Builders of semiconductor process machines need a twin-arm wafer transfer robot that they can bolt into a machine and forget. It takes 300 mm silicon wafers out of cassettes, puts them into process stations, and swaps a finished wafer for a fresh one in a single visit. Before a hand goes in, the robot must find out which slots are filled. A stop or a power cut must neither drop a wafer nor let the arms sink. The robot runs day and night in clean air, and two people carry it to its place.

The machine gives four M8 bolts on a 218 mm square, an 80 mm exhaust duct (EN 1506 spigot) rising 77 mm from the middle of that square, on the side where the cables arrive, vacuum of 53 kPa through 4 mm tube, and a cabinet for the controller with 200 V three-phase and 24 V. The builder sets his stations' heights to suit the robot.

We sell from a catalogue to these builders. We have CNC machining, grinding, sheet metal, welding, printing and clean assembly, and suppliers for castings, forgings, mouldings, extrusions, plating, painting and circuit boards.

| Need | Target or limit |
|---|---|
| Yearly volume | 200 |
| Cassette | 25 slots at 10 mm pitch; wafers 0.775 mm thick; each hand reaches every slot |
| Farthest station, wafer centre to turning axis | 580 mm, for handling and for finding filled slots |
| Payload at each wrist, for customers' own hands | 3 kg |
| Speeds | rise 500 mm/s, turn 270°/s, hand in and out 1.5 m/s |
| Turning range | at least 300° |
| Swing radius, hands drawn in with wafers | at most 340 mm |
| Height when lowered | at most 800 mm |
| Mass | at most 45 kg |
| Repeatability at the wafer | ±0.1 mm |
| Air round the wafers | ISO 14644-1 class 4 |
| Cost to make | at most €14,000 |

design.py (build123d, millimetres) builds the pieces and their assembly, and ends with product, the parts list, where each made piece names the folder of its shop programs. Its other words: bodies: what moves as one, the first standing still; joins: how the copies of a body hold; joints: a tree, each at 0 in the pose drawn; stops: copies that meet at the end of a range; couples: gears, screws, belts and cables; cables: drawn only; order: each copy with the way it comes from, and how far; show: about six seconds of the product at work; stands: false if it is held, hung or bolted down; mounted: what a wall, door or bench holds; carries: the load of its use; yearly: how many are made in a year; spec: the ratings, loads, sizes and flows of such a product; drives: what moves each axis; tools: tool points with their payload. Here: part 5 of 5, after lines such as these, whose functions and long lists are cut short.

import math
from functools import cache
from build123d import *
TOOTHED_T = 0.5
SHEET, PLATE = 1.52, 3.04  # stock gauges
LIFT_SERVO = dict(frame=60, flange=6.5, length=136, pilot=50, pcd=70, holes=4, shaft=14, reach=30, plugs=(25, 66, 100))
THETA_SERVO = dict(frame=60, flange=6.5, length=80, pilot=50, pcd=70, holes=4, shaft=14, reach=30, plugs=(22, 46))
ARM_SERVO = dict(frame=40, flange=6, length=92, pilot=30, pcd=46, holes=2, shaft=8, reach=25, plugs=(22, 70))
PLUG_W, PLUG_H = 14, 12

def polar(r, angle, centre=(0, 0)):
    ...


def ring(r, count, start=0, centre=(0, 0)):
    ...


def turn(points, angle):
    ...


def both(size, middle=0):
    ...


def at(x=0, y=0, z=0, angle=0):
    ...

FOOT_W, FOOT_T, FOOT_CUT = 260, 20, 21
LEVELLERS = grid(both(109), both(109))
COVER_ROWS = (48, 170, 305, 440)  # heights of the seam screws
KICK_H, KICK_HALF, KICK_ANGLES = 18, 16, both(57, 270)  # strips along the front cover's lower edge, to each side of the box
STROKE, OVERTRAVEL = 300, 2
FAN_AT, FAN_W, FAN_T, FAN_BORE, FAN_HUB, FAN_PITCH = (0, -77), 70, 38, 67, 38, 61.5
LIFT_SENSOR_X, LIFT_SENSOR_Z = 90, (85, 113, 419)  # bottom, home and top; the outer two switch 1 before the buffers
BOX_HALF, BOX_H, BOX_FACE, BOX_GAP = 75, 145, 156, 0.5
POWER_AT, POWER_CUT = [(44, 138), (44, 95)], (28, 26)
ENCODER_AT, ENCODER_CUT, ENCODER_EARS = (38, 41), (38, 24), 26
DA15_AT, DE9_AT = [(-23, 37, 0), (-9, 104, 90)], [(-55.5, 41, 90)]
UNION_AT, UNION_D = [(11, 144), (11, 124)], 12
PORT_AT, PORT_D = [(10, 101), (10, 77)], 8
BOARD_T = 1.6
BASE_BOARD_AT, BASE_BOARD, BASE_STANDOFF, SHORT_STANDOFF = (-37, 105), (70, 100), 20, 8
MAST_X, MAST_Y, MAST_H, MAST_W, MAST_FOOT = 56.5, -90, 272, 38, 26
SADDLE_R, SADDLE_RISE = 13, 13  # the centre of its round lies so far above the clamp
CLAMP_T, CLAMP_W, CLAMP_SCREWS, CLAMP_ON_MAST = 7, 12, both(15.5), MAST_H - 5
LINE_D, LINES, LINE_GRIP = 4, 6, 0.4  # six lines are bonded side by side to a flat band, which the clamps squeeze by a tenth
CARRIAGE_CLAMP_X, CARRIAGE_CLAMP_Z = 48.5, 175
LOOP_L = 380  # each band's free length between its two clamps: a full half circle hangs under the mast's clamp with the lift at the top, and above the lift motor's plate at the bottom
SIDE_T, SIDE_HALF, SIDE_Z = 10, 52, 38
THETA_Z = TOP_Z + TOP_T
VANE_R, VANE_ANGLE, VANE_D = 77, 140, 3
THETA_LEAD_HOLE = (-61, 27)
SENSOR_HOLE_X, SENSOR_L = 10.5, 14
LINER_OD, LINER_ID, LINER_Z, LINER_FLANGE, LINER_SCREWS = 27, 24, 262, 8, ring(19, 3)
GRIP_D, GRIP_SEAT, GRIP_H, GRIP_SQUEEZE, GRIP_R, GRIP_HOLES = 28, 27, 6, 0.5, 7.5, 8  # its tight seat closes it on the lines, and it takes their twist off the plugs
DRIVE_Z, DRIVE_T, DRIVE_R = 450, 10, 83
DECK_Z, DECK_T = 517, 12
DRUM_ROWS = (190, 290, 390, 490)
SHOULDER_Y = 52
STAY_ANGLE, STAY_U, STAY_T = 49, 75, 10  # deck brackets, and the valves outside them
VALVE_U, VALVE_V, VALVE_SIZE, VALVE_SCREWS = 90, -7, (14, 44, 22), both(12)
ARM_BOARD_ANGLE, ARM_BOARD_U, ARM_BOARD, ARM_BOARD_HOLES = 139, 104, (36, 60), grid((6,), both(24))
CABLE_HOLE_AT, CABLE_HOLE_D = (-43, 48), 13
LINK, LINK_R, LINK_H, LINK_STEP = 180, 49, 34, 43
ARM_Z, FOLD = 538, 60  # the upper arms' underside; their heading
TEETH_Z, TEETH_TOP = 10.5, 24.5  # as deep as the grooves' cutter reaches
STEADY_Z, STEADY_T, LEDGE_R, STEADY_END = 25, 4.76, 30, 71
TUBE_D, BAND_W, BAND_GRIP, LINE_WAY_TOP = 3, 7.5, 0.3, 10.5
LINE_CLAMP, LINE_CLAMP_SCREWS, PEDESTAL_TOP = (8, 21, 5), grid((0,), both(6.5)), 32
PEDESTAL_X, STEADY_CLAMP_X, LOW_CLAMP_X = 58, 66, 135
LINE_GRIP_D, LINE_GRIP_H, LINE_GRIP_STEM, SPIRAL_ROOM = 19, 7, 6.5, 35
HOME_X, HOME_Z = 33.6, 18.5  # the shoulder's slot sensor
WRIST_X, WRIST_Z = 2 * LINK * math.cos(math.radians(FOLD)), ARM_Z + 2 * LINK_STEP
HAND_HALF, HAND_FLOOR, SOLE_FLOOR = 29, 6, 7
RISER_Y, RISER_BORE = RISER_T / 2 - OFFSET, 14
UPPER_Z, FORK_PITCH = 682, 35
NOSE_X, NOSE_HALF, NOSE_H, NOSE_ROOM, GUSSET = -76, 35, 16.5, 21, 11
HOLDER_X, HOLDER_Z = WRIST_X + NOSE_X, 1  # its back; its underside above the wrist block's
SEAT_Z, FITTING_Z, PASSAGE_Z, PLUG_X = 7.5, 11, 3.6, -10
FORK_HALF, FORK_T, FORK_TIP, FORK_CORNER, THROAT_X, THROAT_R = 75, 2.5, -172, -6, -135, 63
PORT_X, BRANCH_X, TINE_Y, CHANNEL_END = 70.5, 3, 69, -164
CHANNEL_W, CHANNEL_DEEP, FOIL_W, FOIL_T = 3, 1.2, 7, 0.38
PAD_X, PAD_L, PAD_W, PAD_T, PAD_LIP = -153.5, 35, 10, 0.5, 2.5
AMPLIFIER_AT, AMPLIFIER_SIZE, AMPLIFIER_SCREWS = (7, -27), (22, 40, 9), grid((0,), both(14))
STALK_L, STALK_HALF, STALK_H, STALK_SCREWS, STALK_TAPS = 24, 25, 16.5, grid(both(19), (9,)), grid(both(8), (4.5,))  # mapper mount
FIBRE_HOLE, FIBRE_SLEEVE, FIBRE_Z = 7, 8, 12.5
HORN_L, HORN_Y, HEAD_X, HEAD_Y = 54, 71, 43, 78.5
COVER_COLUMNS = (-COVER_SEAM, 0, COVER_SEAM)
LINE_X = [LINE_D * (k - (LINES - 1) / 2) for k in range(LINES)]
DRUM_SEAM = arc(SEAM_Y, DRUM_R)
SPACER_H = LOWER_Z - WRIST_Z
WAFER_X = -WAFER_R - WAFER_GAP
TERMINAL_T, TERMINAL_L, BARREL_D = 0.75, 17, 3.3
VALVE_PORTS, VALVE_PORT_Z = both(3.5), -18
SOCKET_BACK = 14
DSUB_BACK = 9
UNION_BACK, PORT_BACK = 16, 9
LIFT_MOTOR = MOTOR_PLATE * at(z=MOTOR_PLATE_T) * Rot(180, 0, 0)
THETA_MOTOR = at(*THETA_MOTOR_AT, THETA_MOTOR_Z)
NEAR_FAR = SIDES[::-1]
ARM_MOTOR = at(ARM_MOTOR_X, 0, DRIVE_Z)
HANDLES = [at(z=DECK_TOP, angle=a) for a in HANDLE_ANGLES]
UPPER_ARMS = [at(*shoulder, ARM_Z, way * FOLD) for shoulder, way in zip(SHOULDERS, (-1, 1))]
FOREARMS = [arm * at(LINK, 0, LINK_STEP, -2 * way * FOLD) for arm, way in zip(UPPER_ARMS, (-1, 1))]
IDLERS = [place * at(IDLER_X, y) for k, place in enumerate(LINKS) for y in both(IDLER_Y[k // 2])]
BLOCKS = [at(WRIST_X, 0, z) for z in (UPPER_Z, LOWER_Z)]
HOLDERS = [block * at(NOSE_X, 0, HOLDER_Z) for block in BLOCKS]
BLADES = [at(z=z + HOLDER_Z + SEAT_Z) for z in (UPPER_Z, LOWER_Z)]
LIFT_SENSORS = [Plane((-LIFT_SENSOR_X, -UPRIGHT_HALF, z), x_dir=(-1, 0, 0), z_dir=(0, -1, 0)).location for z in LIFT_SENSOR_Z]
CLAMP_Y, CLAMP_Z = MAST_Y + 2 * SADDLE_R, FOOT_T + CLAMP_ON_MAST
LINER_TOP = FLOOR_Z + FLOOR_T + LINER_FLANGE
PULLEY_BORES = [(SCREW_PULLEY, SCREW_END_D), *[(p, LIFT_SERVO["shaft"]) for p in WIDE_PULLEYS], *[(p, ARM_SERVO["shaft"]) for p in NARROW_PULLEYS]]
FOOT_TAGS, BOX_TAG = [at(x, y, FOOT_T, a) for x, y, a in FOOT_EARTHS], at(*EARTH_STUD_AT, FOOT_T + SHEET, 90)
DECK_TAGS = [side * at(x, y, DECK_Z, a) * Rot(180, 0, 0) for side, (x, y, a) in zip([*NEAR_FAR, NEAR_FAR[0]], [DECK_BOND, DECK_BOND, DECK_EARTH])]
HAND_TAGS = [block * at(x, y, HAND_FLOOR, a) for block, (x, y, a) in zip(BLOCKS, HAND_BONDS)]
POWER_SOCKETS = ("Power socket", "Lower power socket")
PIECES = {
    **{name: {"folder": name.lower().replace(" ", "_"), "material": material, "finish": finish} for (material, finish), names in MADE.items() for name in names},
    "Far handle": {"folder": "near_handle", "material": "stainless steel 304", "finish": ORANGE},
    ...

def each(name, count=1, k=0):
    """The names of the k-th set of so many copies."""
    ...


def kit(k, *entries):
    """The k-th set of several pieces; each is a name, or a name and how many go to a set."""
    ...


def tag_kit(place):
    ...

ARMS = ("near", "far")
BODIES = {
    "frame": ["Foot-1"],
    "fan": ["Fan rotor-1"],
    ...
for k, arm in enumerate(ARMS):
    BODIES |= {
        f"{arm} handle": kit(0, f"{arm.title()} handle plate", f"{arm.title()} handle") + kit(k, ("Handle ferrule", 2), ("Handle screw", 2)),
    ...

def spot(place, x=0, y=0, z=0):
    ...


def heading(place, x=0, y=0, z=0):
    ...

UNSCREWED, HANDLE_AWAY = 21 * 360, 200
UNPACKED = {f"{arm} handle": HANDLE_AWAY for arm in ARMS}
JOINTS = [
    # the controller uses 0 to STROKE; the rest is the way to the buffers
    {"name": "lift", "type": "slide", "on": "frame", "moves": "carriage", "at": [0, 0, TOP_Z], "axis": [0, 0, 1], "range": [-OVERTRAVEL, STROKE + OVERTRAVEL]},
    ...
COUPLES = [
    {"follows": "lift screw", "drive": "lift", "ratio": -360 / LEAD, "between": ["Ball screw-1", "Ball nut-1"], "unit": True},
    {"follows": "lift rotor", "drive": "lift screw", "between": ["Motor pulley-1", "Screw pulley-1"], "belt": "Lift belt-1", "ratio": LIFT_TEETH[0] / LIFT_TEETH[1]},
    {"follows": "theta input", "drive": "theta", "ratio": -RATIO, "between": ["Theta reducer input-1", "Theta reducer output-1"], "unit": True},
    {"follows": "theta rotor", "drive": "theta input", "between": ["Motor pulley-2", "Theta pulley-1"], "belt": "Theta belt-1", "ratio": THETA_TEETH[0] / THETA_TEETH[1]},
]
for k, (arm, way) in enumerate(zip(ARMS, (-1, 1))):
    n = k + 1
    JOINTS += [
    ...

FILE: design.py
JOINS = [
    *[[pin, "Foot-1", "press"] for pin in each("Foot dowel", 4)], *[[pin, "Turret barrel-1", "press"] for pin in each("Barrel dowel", 4)], *[[pin, "Bracket riser-1", "press"] for pin in each("Riser dowel", 4)],
    *[[pin, f"Deck bracket-{k + 1}", "press"] for k in (0, 1) for pin in each("Deck dowel", 2, k)], *[[pin, "Drive plate-1", "press"] for pin in each("Post dowel", 2)], *[[pin, "Deck-1", "press"] for pin in each("Deck stop", 4)],
    *[[pin, shaft, "press"] for pin, shaft in zip(each("Joint dowel", 5), kit(0, ("Elbow shaft", 2), ("Wrist shaft", 2), "Wrist spacer"))],
    *[[*kit(k, *pair), "press"] for k in (0, 1) for pair in (("Post bearing inner ring", "Shoulder post"), ("Elbow flange", "Elbow shaft"), ("Line grip", "Elbow post"), ("Arm stop", "Upper arm"), ("Arm stop sleeve", "Arm stop"))],
    *[[f"Post bearing inner ring-{n + 2}", f"Elbow post-{n}", "press"] for n in (1, 2)],
    *[[pin, *kit(k, seat), "press"] for k in (0, 1) for name, seat in (("Elbow post dowel", "Elbow post"), ("Elbow post dowel", "Elbow anchor"), ("Steady dowel", "Forearm")) for pin in each(name, 2, k)],
    *[[*kit(k, "Idler inner ring", "Idler eccentric"), "press"] for k in range(len(IDLERS))],
    *[[*kit(k, "Locking element", gripped), "clamp"] for k in (0, 1) for gripped in ("Shoulder post", "Shoulder pulley")],
    ["Carriage dowel-1", "Left carriage side-1", "press"], ["Carriage dowel-2", "Right carriage side-1", "press"],
    ["Stop post-1", "Carriage top-1", "press"], ["Stop sleeve-1", "Stop post-1", "press"], ["Stop pin-1", "Turret floor-1", "press"], ["Vane pin-1", "Turret floor-1", "press"],
    ["Cable grip-1", "Cable liner-1", "press"], ["Earth stud-1", "Connector box-1", "press"], ["Tube bush-1", "Bracket bridge-1", "press"], *[[socket, "Connector box-1", "snap"] for socket in kit(0, *POWER_SOCKETS)],
    *[[ferrule, f"{arm.title()} handle-1", "glue"] for k, arm in enumerate(ARMS) for ferrule in each("Handle ferrule", 2, k)],
    *[[strip, "Front cover-1", "glue"] for strip in each("Kick strip", 2)], *[[f"Channel cover-{n}", f"Fork blade-{n}", "glue"] for n in (1, 2)], *[[lip, f"Fork blade-{k + 1}", "glue"] for k in (0, 1) for lip in each("Vacuum pad", 2, k)],
]

# ---------------------------------------------------------------- order of assembly
TOP, UNDER, RIGHT, LEFT, REAR, FRONT = [0, 0, 1], [0, 0, -1], [1, 0, 0], [-1, 0, 0], [0, 1, 0], [0, -1, 0]


def come(way, travel, *entries, k=0):
    """A step for each entry: a name, a name and a count, or a list of copies."""
    return [{"put": entry if isinstance(entry, list) else kit(k, entry), "from": way, "travel": travel} for entry in entries]


def first(*entries, k=0):
    return [{"put": kit(k, *entries)}]


def aside(name, way, travel, *steps):
    """A group that is built aside and then put in."""
    return [{"group": name, "steps": sum(steps, [])}, {"put": [f"@{name}"], "from": way, "travel": travel}]


def slipped_on(name, k=0):  # an endless belt is slipped slack over its pulleys and then tensioned
    return [{"put": kit(k, name), "in_place": "threaded"}]


def radially(name, angles, count):
    return [step for k, a in enumerate(angles) for step in come([*polar(1, a), 0], 15, (name, count), k=k)]


def motor_steps(title, pulley, screw, way, k=0, key=None):
    side = heading(PULLEY_BORES[screw][0], 1)
    return first(f"{title} motor", f"{title} motor shaft", k=k) + (come(side, 10, [key]) if key else []) + come(way, 30, [pulley]) + come(side, 15, "Pulley set screw", k=screw)


def guide_steps(k):
    inward, side = (LEFT, RIGHT)[k], ("Right carriage side", "Left carriage side")[k]
    flag = come(LEFT, 20, "Lift flag", ("Flag screw", 2)) if k else []
    return aside(f"guide {k + 1}", TOP, 470, first("Upright", k=k), come(inward, 30, "Rail", ("Rail screw", 8), k=k), come(TOP, 450, ("Rail block", 2), k=k),
                 aside(f"carriage side {k + 1}", inward, 30, first(side), come(TOP, 15, "Carriage dowel", k=1 - k), flag), come(inward, 20, ("Block screw", 8), k=k))


def tag_steps(place, way, *fastener):
    washer, *terminal = tag_kit(place)
    return come(way, 20, [washer], terminal, list(fastener))


def link_steps(k, body, joint, *flange):
    n = k % 2
    lower, upper = [[f"Joint bearing {part}-{2 * k + j}" for part in ("outer ring", "inner ring", "balls")] for j in (1, 2)]
    return (first(body, k=n) + aside(f"bearing unit {k + 1}", TOP, 20, first("Bearing housing", k=k), come(UNDER, 20, lower), come(TOP, 20, "Joint spacer", upper, k=k)) + come(TOP, 20, ("Housing screw", 6), k=k)
            + aside(f"shaft {k + 1}", UNDER, 55, first(f"{joint} shaft", k=n), come(UNDER, 10, *flange, k=n), come(TOP, 10, "Joint dowel", k=k)) + come(TOP, 15, "Joint collar", k=k))


def tension_steps(k):
    idlers = [aside(f"tensioner {j + 1}", TOP, 40, first("Idler eccentric", k=j), come(TOP, 20, kit(j, "Idler inner ring", "Idler roller"))) for j in (2 * k, 2 * k + 1)]
    return sum(idlers, []) + come(TOP, 40, ("Tensioner screw", 2), k=k)


def clamp_steps(k):
    return come(TOP, 15, "Line clamp", ("Line clamp screw", 2), k=k)


def cover_steps(k, cover):
    """The plate under the k-th link, with the band clamped to it."""
    return aside(f"cover {k + 1}", UNDER, 20, first(cover, k=k % 2), clamp_steps(2 * k + 1)) + come(UNDER, 20, ("Under screw", 5), k=k)


def arm_steps(k):
    arm, along = ARMS[k], heading(UPPER_ARMS[k], 5.5)
    bearing, top_bearing = [kit(n, "Post bearing outer ring", "Post bearing inner ring") for n in (k, k + 2)]
    return (come(TOP, 45, "Shoulder hub", ("Hub screw", 12), bearing, k=k)
            + aside(f"{arm} upper link", TOP, 60, link_steps(k, "Upper arm", "Elbow", "Elbow flange"), come(UNDER, 25, "Arm stop", "Arm stop sleeve", k=k)) + come(TOP, 50, ("Upper arm screw", 6), k=k)
            + come(TOP, 40, "Shoulder pulley", "Locking element", "Pressure ring", ("Pressure screw", 6), k=k) + slipped_on("Upper arm belt", k) + come(TOP, 20, "Home disc", ("Disc screw", 3), k=k)
            + [{"put": kit(k, "Home sensor"), "path": [along, [0, 0, 30]]}] + come(TOP, 30, ("Home sensor screw", 2), k=k) + tension_steps(k) + clamp_steps(2 * k) + come(TOP, 15, "Link lid", ("Lid screw", 5), k=k)
            + aside(f"{arm} fore link", TOP, 60, link_steps(k + 2, "Forearm", "Wrist"), come(TOP, 20, ("Steady dowel", 2), k=k)) + come(TOP, 50, ("Forearm screw", 6), k=k) + cover_steps(k, "Elbow anchor")
            + aside(f"{arm} elbow post", TOP, 85, first("Elbow post", k=k), come(UNDER, 15, ("Elbow post dowel", 2), k=k), come(TOP, 15, top_bearing)) + come(UNDER, 25, ("Elbow post screw", 4), k=k)
            + slipped_on("Forearm belt", k) + come(UNDER, 20, "Wrist flange", ("Flange screw", 3), k=k) + come(TOP, 20, "Post steady", ("Steady screw", 3), "Line grip", k=k) + tension_steps(k + 2)
            + clamp_steps(2 * k + 4) + cover_steps(k + 2, "Wrist cover") + come(TOP, 15, "Link lid", ("Lid screw", 5), k=k + 2))


def fork_steps(k):
    blade = aside(f"blade {k + 1}", TOP, 15, first("Fork blade", k=k), come(TOP, 10, "Channel cover", ("Vacuum pad", 2), "Root plate", ("Root screw", 6), k=k))
    return (aside(f"fork {k + 1}", TOP, 30, first("Fork holder", k=k), come(RIGHT, 25, "Passage plug", "Push-in fitting", k=k), come(TOP, 15, "Top plug", ("Fork jack", 4), "O-ring", k=k), blade, come(TOP, 20, "Fork clamp", ("Fork screw", 2), k=k))
            + come(TOP, 20, ("Holder washer", 4), ("Holder screw", 4), "Nose cap", ("Nose cap screw", 2), k=k) + tag_steps(HAND_TAGS[k], TOP, f"Bond screw-{k + 1}"))


ORDER = sum([
    first("Foot"), come(TOP, 20, ("Foot dowel", 4), ("Buffer", 4)),
    aside("lift drive", TOP, 30,
          first("Lift bracket"), come(TOP, 25, kit(1, "Thrust bearing outer ring", "Thrust bearing inner ring"), kit(0, "Thrust bearing outer ring", "Thrust bearing inner ring"), "Bearing cap", ("Bearing cap screw", 4)),
          aside("ball screw", TOP, 70, first("Ball screw", "Ball nut"), come(UNDER, 130, "Nut bracket"), come(TOP, 30, ("Ball nut screw", 6))),
          come(UNDER, 45, "Screw spacer", "Lock nut"), come(REAR, 25, "Screw key"), come(UNDER, 45, "Screw pulley", "End washer", "End screw"), come(REAR, 25, "Pulley set screw"),
          aside("lift motor", TOP, 45, motor_steps("Lift", "Motor pulley-1", 1, UNDER, key="Motor key-1"), come(UNDER, 20, "End washer", "End screw", k=1), come(UNDER, 45, "Lift motor plate"), come(TOP, 150, ("Lift motor screw", 4))),
          come(TOP, 20, ("Motor washer", 4), ("Motor plate screw", 4)), slipped_on("Lift belt")),
    come(UNDER, 35, ("Lift bracket screw", 6)),
    guide_steps(0), guide_steps(1), come(UNDER, 35, ("Upright screw", 8)),
    come(TOP, 200, "Carriage back"), come(REAR, 25, ("Back screw", 6)), come(FRONT, 20, ("Nut bracket screw", 4)), come(FRONT, 15, each("Cable clamp", 2, 1), ("Cable clamp screw", 4)),
    [{"put": each("Lift sensor", 3), "path": [[-10, 0, 0], [0, -20, 0]]}], come(FRONT, 20, ("Lift sensor screw", 6)),
    *[aside(f"mast {k + 1}", TOP, 45, first("Cable mast", k=k), come(REAR, 40, "Cable saddle", "Cable clamp", ("Saddle screw", 2), k=k)) for k in (0, 1)],
    come(TOP, 20, ("Mast screw", 4)), come(FRONT, 90, "Fan guard", kit(0, "Fan frame", "Fan rotor")), come(TOP, 55, ("Fan screw", 4)),
    aside("board", TOP, 30, first("Box bracket"), come(REAR, 25, ("Bracket standoff", 2), "Base board", ("Base board screw", 4)), come(FRONT, 25, ("Base board standoff", 2))),
    come(TOP, 30, ["Box bracket-2"], ("Box bracket screw", 4)), *[tag_steps(tag, TOP, f"Earth screw-{n}") for n, tag in enumerate(FOOT_TAGS, 1)],
    aside("theta drive", TOP, 320,
          first("Carriage top"), come(TOP, 50, kit(0, "Theta reducer housing", "Theta reducer output", "Theta reducer input"), ("Theta reducer screw", 12), "Stop post", "Stop sleeve", "Theta sensor", ("Theta sensor screw", 2)),
          come(UNDER, 25, "Theta pulley", ("Theta pulley screw", 6)),
          aside("hung motor", UNDER, 45, first("Theta motor hanger"), aside("theta motor", UNDER, 40, motor_steps("Theta", "Motor pulley-2", 2, TOP, key="Motor key-2")), come(UNDER, 100, ("Theta motor screw", 4)), come(TOP, 45, ("Theta motor nut", 4))),
          come(TOP, 30, ("Hanger screw", 4)), slipped_on("Theta belt")),  # first over the motor's pulley, and then from below onto the reducer's, which has no lower flange
    come(TOP, 30, ("Carriage top screw", 6)),
    aside("lifting tube", TOP, 170, first("Turret barrel"), come(TOP, 20, ("Barrel dowel", 2)), come(UNDER, 25, each("Barrel dowel", 2, 1), "Turret floor", ("Barrel screw", 6), "Stop pin", "Vane pin")),
    come(TOP, 220, ("Turret screw", 12), "Cable liner", "Cable grip", "Grip plate", ("Liner screw", 3)),
    aside("ring", TOP, 45, first("Top ring"), come(UNDER, 15, ("Buffer", 2), k=2)), come(TOP, 30, ("Ring screw", 8), kit(0, "Top bearing outer ring", "Top bearing inner ring")), [{"put": ["Circlip-1"], "in_place": "opened"}],
    aside("head", TOP, 130,
          first("Drive plate"), come(UNDER, 120, ("Post dowel", 2), ("Shoulder post", 2), ("Post screw", 12)),
          *[aside(f"deck bracket {k + 1}", TOP, 15, first("Deck bracket", k=k), come(UNDER, 15, [f"Deck dowel-{2 * k + 1}"]), come(TOP, 15, [f"Deck dowel-{2 * k + 2}"])) for k in (0, 1)],
          come(TOP, 15, ("Deck pillar", 2), ("Nut strap", 2)), come(UNDER, 25, ("Pillar screw", 4)), slipped_on("Drive belt", 0), slipped_on("Drive belt", 1),  # they lie slack round the posts while the deck comes down
          aside("deck", TOP, 110,
                first("Deck"), come(TOP, 25, ("Deck stop", 4)), *[come(UNDER, 35, kit(k, "Arm reducer housing", "Arm reducer output", "Arm reducer input")) for k in (0, 1)],
                come(UNDER, 50, ("Arm reducer screw", 24), ("Drive pulley", 2), ("Drive pulley screw", 12), ("Vacuum valve", 2), ("Drum lug", 2), ("Arm board standoff", 4), ("Arm board", 2), ("Arm board screw", 4)),
                come(TOP, 25, ("Valve screw", 4), ("Lug screw", 4)), *[tag_steps(tag, UNDER, f"Earth screw-{n}") for n, tag in enumerate(DECK_TAGS, len(FOOT_TAGS) + 1)]),
          come(TOP, 25, ("Deck screw", 4)),
          # each motor's pulley enters its belt from below; a spring balance pulls the motor along its slots with 75 N while its screws are torqued, also from below
          *[aside(f"{arm} motor", UNDER, 35, motor_steps("Arm", f"Arm motor pulley-{k + 1}", k + 3, TOP, k)) for k, arm in enumerate(ARMS)], come(UNDER, 100, ("Arm motor screw", 4))),
    come(TOP, 100, ("Through screw", 2), ("Drive plate screw", 2), ("Access plug", 2)),  # the motors are then plugged through the barrel's hatches
    arm_steps(0), arm_steps(1),
    aside("bracket", TOP, 20, first("Bracket riser"), come(UNDER, 25, ("Riser dowel", 2), "Bracket foot", ("Riser screw", 2)), come(TOP, 15, ("Riser dowel", 2), k=1)),
    come(TOP, 25, ("Bracket screw", 6), "Foot lid", ("Foot lid screw", 4)),
    come(TOP, 15, "Wrist spacer", ["Joint dowel-5"]),
    aside("lower hand", TOP, 20,
          first("Lower wrist block"), come(TOP, 25, "Fibre amplifier", ("Amplifier screw", 2)), fork_steps(1),
          come(RIGHT, 45, "Mapper mount", ("Mount screw", 2), "Fibre sleeve", "Mapper body", ("Mapper screw", 2)), come(TOP, 20, ("Beam head", 2), ("Head screw", 2), "Mount lid", ("Mount lid screw", 2), "Mapper lid", ("Mapper lid screw", 4))),
    come(TOP, 55, ("Spacer screw", 6), "Lower lid", ("Lower lid screw", 4)),
    aside("upper hand", TOP, 25,
          first("Upper wrist block"), fork_steps(0), come(TOP, 25, "Bracket bridge", ("Tongue screw", 4), "Wrist hood", ("Hood screw", 4)), come(UNDER, 10, "Tube bush")),
    come(TOP, 35, ("Riser screw", 2), k=1), come(TOP, 15, "Bridge lid", ("Bridge lid screw", 4)),
    aside("front cover", FRONT, 140, first("Front cover"), radially("Kick strip", KICK_ANGLES, 1)), come(REAR, 140, "Rear cover"), radially("Cover strip", (0, 180), 1),
    radially("Cover screw", [half + a for half in (0, 180) for a in COVER_COLUMNS], len(COVER_ROWS)),
    aside("box", FRONT, 60,
          first("Connector box"), come(UNDER, 15, "Earth stud"), tag_steps(BOX_TAG, TOP, "Earth nut-1"), come(REAR, 25, "Encoder socket", "D-sub 15", "Male D-sub 15", "D-sub 9"),
          come(FRONT, 25, ("Socket screw", 2), ("Jack screw", 6), kit(0, *POWER_SOCKETS), ("Vacuum union", 2), ("Battery socket", 2)), come(REAR, 25, ("Union nut", 2), ("Socket nut", 2))),
    come(FRONT, 15, ("Box screw", 6)),
    come(RIGHT, 15, "Seam strap", ("Strap screw", 2)), come(LEFT, 15, "Seam strap", ("Strap screw", 2), k=1), come(FRONT, 150, "Drum half"), come(REAR, 150, "Drum half", k=1),
    radially("Drum seam screw", [half + a for half in (0, 180) for a in both(DRUM_SEAM)], len(DRUM_ROWS)),
    *[aside(f"{arm} handle", heading(HANDLES[k], 1), 60, first(f"{arm.title()} handle"), come(UNDER, 15, ("Handle ferrule", 2), kit(0, f"{arm.title()} handle plate"), ("Handle screw", 2), k=k)) for k, arm in enumerate(ARMS)],
    [{"put": each("Transport screw", 2, k), "path": [[0, 0, 44.5], heading(HANDLES[k], 200)]} for k in (0, 1)],
    [{"put": each(name, 1, k), "path": [[0, 0, 40], [x, y, 0]]} for name in ("Levelling screw", "Levelling nut") for k, (x, y) in enumerate(LEVELLERS)],
], [])

# ---------------------------------------------------------------- cables
def laid(body, frame, d, *corners):
    """The stations of a line that runs through corners in a frame, bent at a little over three diameters."""
    points = [(frame * Location(c)).position for c in corners]
    ways = [(b - a).normalized() for a, b in zip(points, points[1:])]
    stations = [(points[0], ways[0])]
    for corner, on, off in zip(points[1:], ways, ways[1:]):
        half, r = math.radians(on.get_angle(off)) / 2, 3.2 * d
        stations += [(corner - on * r * math.tan(half), on), (corner + (off - on).normalized() * r * (1 / math.cos(half) - 1), (on + off).normalized()), (corner + off * r * math.tan(half), off)] if half > 0.2 else []
    stations.append((points[-1], ways[-1]))
    return [[body, [round(v, 2) for v in point], [round(v, 3) for v in way]] for point, way in stations]


def cable(d, finish, *runs):
    return {"d": d, "finish": finish, "through": sum(runs, [])}


POWER, SIGNAL, TUBE, EARTH = "orange plastic", "grey plastic", "blue plastic", "green plastic"
THIN_D, MAPPER_D, FIBRE_D, WIRE_D, EARTH_D = 2.5, 3, 2.2, 1.3, 2.4
HERE = at()
MAST_LINE_Y, CLAMP_LINE_Y, CARRIAGE_LINE_Y = MAST_Y - LINE_D / 2, CLAMP_Y + (LINE_D - LINE_GRIP) / 2, SIDE_HALF - (LINE_D - LINE_GRIP) / 2
SADDLE_AT = (MAST_Y + SADDLE_R, CLAMP_Z + SADDLE_RISE)
LOOP_R = (CARRIAGE_LINE_Y - CLAMP_LINE_Y) / 2
LOOP_AT = (CLAMP_LINE_Y + LOOP_R, (CLAMP_Z + CARRIAGE_CLAMP_Z - CLAMP_W + math.pi * LOOP_R - LOOP_L) / 2)


def lift_loop(side, slot, start, d=LINE_D):
    """From the panel up a mast, over its saddle and through the clamp into the loop that rolls with the lift."""
    x = side * (MAST_X + LINE_X[slot])
    over = [["frame", [x, *[round(v, 2) for v in polar(SADDLE_R + LINE_D / 2, a, SADDLE_AT)]], [0, *[round(v, 3) for v in polar(1, a - 90)]]] for a in (135, 90, 45)]
    slant = side * (CARRIAGE_CLAMP_X - MAST_X) / (2 * LOOP_R)
    bend = [(polar(LOOP_R, a, LOOP_AT), polar(1, a + 90)) for a in (180, 225, 270, 315, 360)]
    loop = [["frame", [round(v, 2) for v in (x + slant * (y - CLAMP_LINE_Y), y, z)], [round(v, 3) for v in (slant * way[0], *way)]] for (y, z), way in bend]
    return (laid("frame", HERE, d, *start, (x, MAST_LINE_Y, start[-1][2] + 26), (x, MAST_LINE_Y, SADDLE_AT[1])) + over
            + laid("frame", HERE, d, (x, CLAMP_LINE_Y, SADDLE_AT[1]), (x, CLAMP_LINE_Y, CLAMP_Z - 30)) + loop)


def off_clamp(side, slot, *onward, d=LINE_D):
    x = side * (CARRIAGE_CLAMP_X + LINE_X[slot])
    return laid("carriage", HERE, d, (x, CARRIAGE_LINE_Y, CARRIAGE_CLAMP_Z - 30), (x, CARRIAGE_LINE_Y, CARRIAGE_CLAMP_Z + 25), *onward)


def to_turret(side, slot, start, angle, frame, *onward, d=LINE_D, r=GRIP_R):
    """On through the theta liner, where the lines twist, and through the grip into the barrel; onward is in the frame of the far or near side."""
    x, y = polar(r, angle)
    u, v, _ = (frame.inverse() * Location((x, y, 0))).position
    return lift_loop(side, slot, start, d) + off_clamp(side, slot, (x, y, LINER_Z - 22), (x, y, LINER_Z), d=d) + laid("turret", frame, d, (u, v, LINER_TOP - GRIP_H), (u, v, LINER_TOP + 14), *onward)


def behind(x, z, deep, reach=15):
    """The first corners of a line from the back of a socket."""
    return [(x, deep - BOX_FACE, z), (x, deep + reach - BOX_FACE, z)]


def plug(motor, servo, k, reach=16):
    """The last corners of a line to a motor's plug."""
    return [spot(motor, 0, servo["frame"] / 2 + PLUG_H + y, -servo["plugs"][k]) for y in (reach, 0)]


def arm_plug(k):
    """To a plug of an arm motor, through a service loop that lets it hang out of the hatch while the head is lifted."""
    loops = [[(0, 7, 396), (10, 32, 396), (10, 32, 356), (14, 61, 356), (13, 52, 428)], [(3, 7, 416), (23, 30, 416), (23, 58, 406)]]
    return [*loops[k], *plug(ARM_MOTOR, ARM_SERVO, k, 16 + 8 * k)]


HOLE_SLOTS = dict(zip(("supply", "tube", "mapper", "signal", "home"), ring(4, 5, 100, CABLE_HOLE_AT)), bond=CABLE_HOLE_AT)  # in the drive plate's cable hole
POST_SLOTS = {"tube": (1.2, 2), "mapper": (0.8, -1.4), "home": (-2.6, 1), "bond": (2.6, -3)}
BAND = {"tube": 2.15, "mapper": -0.85, "bond": -3}  # from the band's middle
MIRRORS = (1, -1)  # the far arm's lines are the near one's, mirrored about each link
BOARD_PLUGS = {"valve": -21.5, "home": -10, "mapper": -0.5, "signal": 14.5}  # along the arm board's inner edge
VALVE = at(angle=STAY_ANGLE) * at(VALVE_U, VALVE_V + VALVE_SIZE[1] / 2, DECK_Z)

BOARD_EDGE = at(angle=ARM_BOARD_ANGLE) * at(ARM_BOARD_U - ARM_BOARD[0] / 2, 0, DECK_Z - SHORT_STANDOFF - BOARD_T - 2)


def board_plug(name, reach=9):
    return [spot(BOARD_EDGE, x, BOARD_PLUGS[name]) for x in (-reach, 2)]


def valve_port(k):
    z = DECK_Z + VALVE_PORT_Z
    return [(-34 - 5 * k, 89 + 7 * k, z), spot(VALVE, VALVE_PORTS[k], 24 + 3 * k, VALVE_PORT_Z), spot(VALVE, VALVE_PORTS[k], -10, VALVE_PORT_Z)]


def sided(k, points):
    return [(x, y * MIRRORS[k], *z) for x, y, *z in points]


def into_post(k, name, d, *start):
    """From under the deck, down through the drive plate and up the shoulder post."""
    x, y, _ = spot(NEAR_FAR[k].inverse() * UPPER_ARMS[k], *sided(k, [POST_SLOTS[name]])[0])
    return laid("turret", NEAR_FAR[k], d, *start, (*HOLE_SLOTS[name], DRIVE_Z - 20), (x, y, DRIVE_Z - 20), (x, y, DRIVE_Z))


def curved(body, frame, points):
    """The stations of a line that runs through points in a frame, but for the first and the last, which only give it its way."""
    points = [(frame * Location(p)).position for p in points]
    return [[body, [round(v, 2) for v in p], [round(v, 3) for v in ((p - a).normalized() + (b - p).normalized()).normalized()]] for a, p, b in zip(points, points[1:], points[2:])]


# The clock spring is drawn as it lies with the arm folded, in 2.3 turns. Reaching out winds it to 2.8, between R 17 and 26; drawing back unwinds it to 2.0,
# and the lid leaves room for 1.9. The lines' skin strains by 1 % to either side of the middle, and none of them is twisted.
RISE, RISE_R, LEAD_R = (9.2, 23.9), 10.45, 9.6  # the middle and the radius of the band's bend in the grip; the radius that turns it into the spiral
SPIRAL_R, SPIRAL_END, SPIRAL_STEPS = 30.5, 2 * 360 - 53, 24
TAIL = [(28, -17, 90), (38, -9.5, 70), (47, -3, 45), (54, -0.5, 20), (61, 0, 0)]  # on to the clamp, with the band's lean


def clock_spring(k, name):
    """From the elbow post, through the grip and round the spiral to the steady's clamp."""
    u, way, level = BAND[name], -90 - 2 * FOLD, STEADY_Z + STEADY_T + TUBE_D / 2
    high, centre = RISE[1] + RISE_R, (LINE_GRIP_D / 2, LEAD_R)
    r, start = math.hypot(*centre) + LEAD_R, math.degrees(math.atan2(centre[1], centre[0]))
    rise = [(*polar(s, way), z) for s, z in [polar(RISE_R + u, a, RISE) for a in (210, 180, 150, 120, 90)]]
    lead = turn([polar(LEAD_R, a, centre) for a in (-60, -25, 10)], way)
    spiral = [polar(r + (SPIRAL_R - r) * n / SPIRAL_STEPS, way + start + (SPIRAL_END - way - start) * n / SPIRAL_STEPS) for n in range(SPIRAL_STEPS + 1)]
    tail = [(x, y + across, level + up + (high - level) * math.sin(math.radians(lean))) for x, y, lean in [*TAIL, (STEADY_END, 0, 0)] for across, up in [polar(u, lean)]]
    stations = curved(f"{ARMS[k]} forearm", FOREARMS[k], sided(k, [*rise, *[(x, y, high + u) for x, y in lead + spiral], *tail]))
    return [[f"{ARMS[k]} upper arm", *station[1:]] for station in stations[:len(rise) - 1]] + stations[len(rise) - 1:]


def through_links(k, name, d):
    """In each link: from the upper clamp between the idlers, down through the window to the lower clamp, and up the next post or shaft."""
    u, low = BAND[name], PLATE + TUBE_D / 2

    def onward(x, top):
        return [(x, u, top + TUBE_D / 2), (88, u, top + TUBE_D / 2), (122, u, low), (LINK, u, low), (LINK, u, TEETH_TOP)]

    upper = [(*POST_SLOTS[name], TEETH_TOP - 4), (*POST_SLOTS[name], PEDESTAL_TOP + TUBE_D / 2), *onward(PEDESTAL_X - 10, PEDESTAL_TOP)]
    return laid(f"{ARMS[k]} upper arm", UPPER_ARMS[k], d, *sided(k, upper)) + clock_spring(k, name) + laid(f"{ARMS[k]} forearm", FOREARMS[k], d, *sided(k, onward(STEADY_END, STEADY_Z + STEADY_T)))


TUBE_Z = HOLDER_Z + FITTING_Z
HAND_TUBES = [
    [(0, -SHOULDER_Y, WRIST_Z - UPPER_Z - 8), (0, -SHOULDER_Y, WRIST_Z - UPPER_Z + 11), (0, RISER_Y - SHOULDER_Y, WRIST_Z - UPPER_Z + 11), (0, RISER_Y - SHOULDER_Y, TUBE_Z), (0, 0, TUBE_Z), (NOSE_X + 3, 0, TUBE_Z)],
    [(-2.2, SHOULDER_Y, -SPACER_H - 8), (-2.2, SHOULDER_Y, TUBE_Z), (-2.2, 0, TUBE_Z), (NOSE_X + 3, 0, TUBE_Z)],
]
HAND_WIRES = [
    [(2.9, *corner[1:]) for corner in HAND_TUBES[0][:4]] + [(2.9, 10, TUBE_Z)],
    [(-2.2, SHOULDER_Y - 6, -SPACER_H - 8), (-2.2, SHOULDER_Y - 6, HAND_FLOOR + 1.5), (-2.2, 20, HAND_FLOOR + 1.5)],
]
PANEL_PLUG = (-2, -34)  # on the base board's panel side; it opens upward
BASE_PLUGS = {"brake": (22, 20), "fan": (22, -26), "bottom": (-22, -26), "home": (-22, -8), "top": (-22, 10)}  # on the base board
BOARD_BACK = SHEET + BASE_STANDOFF + BOARD_T
AMPLIFIER_END = AMPLIFIER_AT[1] + AMPLIFIER_SIZE[1] / 2


def base_plug(name, reach=12):
    return behind(BASE_BOARD_AT[0] + BASE_PLUGS[name][0], BASE_BOARD_AT[1] + BASE_PLUGS[name][1], BOARD_BACK, reach)


def off_tag(tag, reach=10):
    """The first corners of a lead from a ring terminal."""
    return [spot(tag, TERMINAL_L + x, 0, TOOTHED_T + BARREL_D / 2) for x in (-6, reach)]


def earth_lead(tag, x, z):
    """From a ring terminal up to the earth pin of a power socket."""
    start, corner = off_tag(tag)
    return cable(EARTH_D, EARTH, laid("frame", HERE, EARTH_D, start, corner, (*corner[:2], z - 30), *behind(x, z, SOCKET_BACK, 18)[::-1]))


def panel_lead():
    """From the upright D-sub to the base board, in a loop that lets the box stand off while it is plugged."""
    (x, z), y, (u, v) = DA15_AT[1][:2], BOARD_BACK - BOARD_T - 2.8 - BOX_FACE, [a + b for a, b in zip(BASE_BOARD_AT, PANEL_PLUG)]
    return cable(MAPPER_D, SIGNAL, laid("frame", HERE, MAPPER_D, (x, DSUB_BACK - BOX_FACE, z), (x, y, z), (x, y, z + 38), (u, y, z + 38), (u, y, v + 6)))


# Supply, all from the controller's cabinet, whose two-channel stop circuit cuts motor power and drops the brake:
#   200 V three-phase from four servo amplifiers: upper power socket to the two arm motors (1.1 A, 3.3 A peak each),
#     lower power socket to the lift (2.4 A, 7.2 A peak) and theta (1.5 A, 4.5 A peak) motors.
#     The amplifiers stand behind the cabinet's breaker, and each trips on its motor's overload.
#   Earth, 1.5 mm2, each terminal on a toothed washer: lower power socket to the foot, upper socket to the box's stud, and foot to deck through the lift loop and the liner.
#     The fourth core of each motor's line earths its case. Faces that are bolted together are left bare, and the screws of covers and drum bite through the paint.
#     A 0.5 mm2 wire from the deck through each arm earths its hand; the wafer's charge drains through the pads, the blade and the holder.
#   5 V, 0.2 A and serial data for each of the four absolute encoders: encoder socket; the battery sockets keep their count.
#   24 V, 1 A on the upright 15-way D-sub: the base board feeds the fan (0.8 A) and the three lift sensors.
#   24 V, 0.33 A for the brake on two more pins of it: one stop channel breaks the plus and the other the return, and nothing else can feed the coil.
#     On the base board a diode and a 33 V Zener diode clamp it, so that it closes in about 20 ms.
#   24 V, 0.3 A on the 9-way (near) and level 15-way (far) D-subs: each arm board switches its valve and gathers its pressure switch,
#     its home sensor and, on the far arm, the mapper. The theta sensor has a line of its own to the level 15-way D-sub.
#   Vacuum, -53 kPa or better: one union for each arm, through its valve, posts and wrist to the fork.
# The lines that move are loose high-flex cores in sleeves, with no jacket to twist. Shoulders and wrists twist theirs by 70 degrees either way, over 170 mm or more.
CABLES = [
    cable(LINE_D, POWER, laid("frame", HERE, LINE_D, *behind(POWER_AT[1][0] - 6, POWER_AT[1][1], SOCKET_BACK), *plug(LIFT_MOTOR, LIFT_SERVO, 0, 48))),
    cable(LINE_D, SIGNAL, laid("frame", HERE, LINE_D, *behind(*ENCODER_AT, SOCKET_BACK, 20), (14, -116, 100), *plug(LIFT_MOTOR, LIFT_SERVO, 2, 24))),
    cable(MAPPER_D, POWER, laid("frame", HERE, MAPPER_D, *base_plug("brake", 20), *plug(LIFT_MOTOR, LIFT_SERVO, 1))),
    *[cable(WIRE_D, finish, laid("frame", at(x), WIRE_D, *base_plug("fan"), (-15, -121, FOOT_T + 8), (-15, FAN_AT[1] - FAN_W / 2, FOOT_T + 8))) for x, finish in zip(both(1.25), ("red plastic", "black plastic"))],
    panel_lead(),
    *[cable(THIN_D, SIGNAL, laid("frame", HERE, THIN_D, *base_plug(name, 16), (-80, -93, base_plug(name)[0][2]), (-106, -63, z), *[spot(sensor, SENSOR_L + x, 0, 8) for x in (14, 0)]))
      for name, sensor, z in zip(("bottom", "home", "top"), LIFT_SENSORS, (*LIFT_SENSOR_Z[:2], 150))],
    *[cable(THIN_D, SIGNAL, laid("frame", HERE, THIN_D, *behind(x, z, PORT_BACK, 16 + 6 * k), (ENCODER_AT[0] - 12 + 6 * k, PORT_BACK + 16 + 6 * k - BOX_FACE, ENCODER_AT[1]), behind(ENCODER_AT[0] - 12 + 6 * k, ENCODER_AT[1], SOCKET_BACK)[0])) for k, (x, z) in enumerate(PORT_AT[::-1])],
    cable(LINE_D, POWER, lift_loop(1, 4, behind(POWER_AT[1][0] + 6, POWER_AT[1][1], SOCKET_BACK)), off_clamp(1, 4, *plug(THETA_MOTOR, THETA_SERVO, 0))),
    cable(LINE_D, SIGNAL, lift_loop(-1, 0, [*behind(ENCODER_AT[0] - 4, ENCODER_AT[1] + 8, SOCKET_BACK, 20), (-14, -116, 68)]), off_clamp(-1, 0, *plug(THETA_MOTOR, THETA_SERVO, 1))),
    cable(LINE_D, SIGNAL, lift_loop(-1, 5, behind(DA15_AT[0][0] - 6, DA15_AT[0][1], DSUB_BACK, 20)),
          off_clamp(-1, 5, (*polar(3, 255, THETA_LEAD_HOLE), 250), (*polar(3, 255, THETA_LEAD_HOLE), THETA_Z + 4), (*polar(4, 230, polar(VANE_R - 3, VANE_ANGLE)), THETA_Z + 4))),
    *[earth_lead(tag, x, z - 8) for tag, (x, z) in zip((BOX_TAG, FOOT_TAGS[0]), POWER_AT)],
    cable(EARTH_D, EARTH, to_turret(1, 5, off_tag(FOOT_TAGS[1], 13), 0, NEAR_FAR[0], (0, 0, 395), (-12, 40, 412), (*HOLE_SLOTS["mapper"], 424), (*HOLE_SLOTS["mapper"], DRIVE_Z + 30), (-60, 42, DECK_Z - 14),
                                    *off_tag(NEAR_FAR[0].inverse() * DECK_TAGS[2])[::-1], d=EARTH_D, r=0)),
    *[cable(FIBRE_D, "black plastic", laid("far hand", BLOCKS[1], FIBRE_D, (10 + 2 * side, AMPLIFIER_END - 1.5, FIBRE_Z), (10 + 2 * side, -1.2 * side, FIBRE_Z), (HAND_HALF + STALK_L + 19, -1.2 * side, FIBRE_Z), (HAND_HALF + STALK_L + 19, -HEAD_Y * side, FIBRE_Z + 0.5), (HAND_HALF + STALK_L + HEAD_X - 5, -HEAD_Y * side, FIBRE_Z + 0.5))) for side in (1, -1)],
    cable(MAPPER_D, SIGNAL, into_post(1, "mapper", MAPPER_D, *board_plug("mapper")[::-1], (*HOLE_SLOTS["mapper"], DRIVE_Z + 36)), through_links(1, "mapper", MAPPER_D),
          laid("far hand", BLOCKS[1], MAPPER_D, (2, SHOULDER_Y, -SPACER_H - 8), (2, SHOULDER_Y, HAND_FLOOR + 3), (2, AMPLIFIER_END, HAND_FLOOR + 3))),
]
for k, arm in enumerate(ARMS):
    frame, sign = NEAR_FAR[k], (1, -1)[k]
    dsub_at = (DE9_AT, DA15_AT)[k][0]
    x, y = POST_SLOTS["home"]
    CABLES += [
        cable(LINE_D, POWER, to_turret(1, 2 + k, behind(POWER_AT[0][0] - 6 * sign, POWER_AT[0][1], SOCKET_BACK), -67.5 * sign, frame, *arm_plug(0))),
        cable(LINE_D, SIGNAL, to_turret(-1, 1 + k, [*behind(ENCODER_AT[0] + 4 + 6 * k, ENCODER_AT[1] + 8, SOCKET_BACK, 20), (-20 - 6 * k, -119, 65 + k)], -112.5 * sign, frame, *arm_plug(1))),
        cable(LINE_D, SIGNAL, to_turret(-1, 4 - k, [*behind(*dsub_at[:2], DSUB_BACK, 16), (10 * k - 59, -112, 46)], -157.5 * sign, frame, (-8, 42, 394), (*HOLE_SLOTS["signal"], 410), (*HOLE_SLOTS["signal"], DRIVE_Z + 34), *board_plug("signal", 12))),
        cable(LINE_D, TUBE, to_turret(1, k, behind(*UNION_AT[k], UNION_BACK - 8, 20), -22.5 * sign, frame, (0, 50, 400), (*HOLE_SLOTS["supply"], 416), (*HOLE_SLOTS["supply"], DECK_Z + VALVE_PORT_Z), *valve_port(0))),
        cable(TUBE_D, TUBE, into_post(k, "tube", TUBE_D, *valve_port(1)[::-1], (*HOLE_SLOTS["tube"], DECK_Z + VALVE_PORT_Z)), through_links(k, "tube", TUBE_D), laid(f"{arm} hand", BLOCKS[k], TUBE_D, *HAND_TUBES[k])),
        cable(THIN_D, SIGNAL, into_post(k, "home", THIN_D, *board_plug("home")[::-1], (*HOLE_SLOTS["home"], DRIVE_Z + 36)),
              laid(f"{arm} upper arm", UPPER_ARMS[k], THIN_D, *sided(k, [(x, y, TEETH_TOP - 2), (x, y, 33), (10, 18, 33), (HOME_X + 11, 18, 29), (HOME_X + 11, 6, 29)]))),
        cable(WIRE_D, EARTH, into_post(k, "bond", WIRE_D, *off_tag(frame.inverse() * DECK_TAGS[k]), (-58, 46, DECK_Z - 20), (*CABLE_HOLE_AT, DRIVE_Z + 26)), through_links(k, "bond", WIRE_D),
              laid(f"{arm} hand", BLOCKS[k], WIRE_D, *HAND_WIRES[k], *off_tag(BLOCKS[k].inverse() * HAND_TAGS[k])[::-1])),
        cable(MAPPER_D, SIGNAL, laid("turret", frame, MAPPER_D, spot(VALVE, 0, 0, -10), spot(VALVE, 0, 30, -10), (-24, 96, DECK_Z - 11), *board_plug("valve", 14))),
    ]

product = {
    "name": "Twin-arm wafer transfer robot",
    "yearly": 200,
    "pieces": PIECES,
    "bodies": BODIES,
    "joins": JOINS,
    "joints": JOINTS,
    "stops": [{"joint": "lift", "at": -OVERTRAVEL, "between": ["Left carriage side-1", "Buffer-1"]}, {"joint": "lift", "at": STROKE + OVERTRAVEL, "between": ["Carriage back-1", "Buffer-5"]}],
    "couples": COUPLES,
    "drives": [
        # 1.27 N m through the 10 mm lead at 85 %
        {"joint": "lift", "by": ["Lift motor-1", "Lift motor shaft-1"], "rated": 680, "peak": 2000, "speed": 500, "brake": True},
        # 0.64 N m x 32/24 x 50 at 66 %; the peak is for folded arms: while one is out, the amplifier is held to the rated torque, which puts 12 N m at most on an elbow's pulley
        {"joint": "theta", "by": ["Theta motor-1", "Theta motor shaft-1"], "rated": 28, "peak": 84, "speed": 270, "brake": False},
        # 0.32 N m x 24/18 x 50 at 66 %; the reducer sets the peak
        *[{"joint": f"{arm} shoulder", "by": kit(k, "Arm motor", "Arm motor shaft"), "rated": 14, "peak": 34, "speed": 270, "brake": False} for k, arm in enumerate(ARMS)],
    ],
    # 3 kg is a wrist's rating; the vacuum forks themselves only ever take a wafer
    "tools": [{"on": f"{block} wrist block-1", "at": spot(blade, WAFER_X, 0, FORK_T + PAD_T), "payload_kg": 3} for block, blade in zip(("Upper", "Lower"), BLADES)],
    "carries": [{"on": each("Vacuum pad", 2, k), "newtons": 1.3} for k in (0, 1)],  # a 300 mm wafer
    "cables": CABLES,
    "order": ORDER,
    "show": [
        {"move": {f"transport screw {n}": UNSCREWED for n in (1, 2, 3, 4)}, "seconds": 0.3},
        {"move": UNPACKED, "seconds": 0.3},
        {"move": {f"transport screw {n}": 0 for n in (1, 2, 3, 4)}, "seconds": 0.3},
        {"move": {"lift": 280, "theta": -90}, "seconds": 0.9},
        {"move": {"far shoulder": -40}, "seconds": 0.3},
        {"move": {"lift": 150}, "seconds": 0.6},
        {"move": {"far shoulder": 0}, "seconds": 0.3},
        {"move": {"lift": 200, "theta": 90}, "seconds": 1.1},
        {"move": {"far shoulder": 75}, "seconds": 0.6},
        {"move": {"lift": 208}, "seconds": 0.2},
        {"move": {"far shoulder": 0}, "seconds": 0.6},
        {"move": {"lift": 208 - FORK_PITCH}, "seconds": 0.2},
        {"move": {"near shoulder": 75}, "seconds": 0.6},
        {"move": {"lift": 200 - FORK_PITCH}, "seconds": 0.2},
        {"move": {"near shoulder": 0}, "seconds": 0.6},
        {"move": {"theta": 0, "lift": 0}, "seconds": 0.7},
    ],
    "stands": False,
    "mounted": ["Foot-1", *each("Levelling screw", 4)],
    "spec": {
        "grams": 40000,
        "flows": [{"of": "air", "bar": 0.6, "in": spot(blade, PAD_X + 7, TINE_Y, FORK_T - FOIL_T), "out": spot(holder, -7, 0, FITTING_Z), "bore": 1.5} for blade, holder in zip(BLADES, HOLDERS)],
    },
}
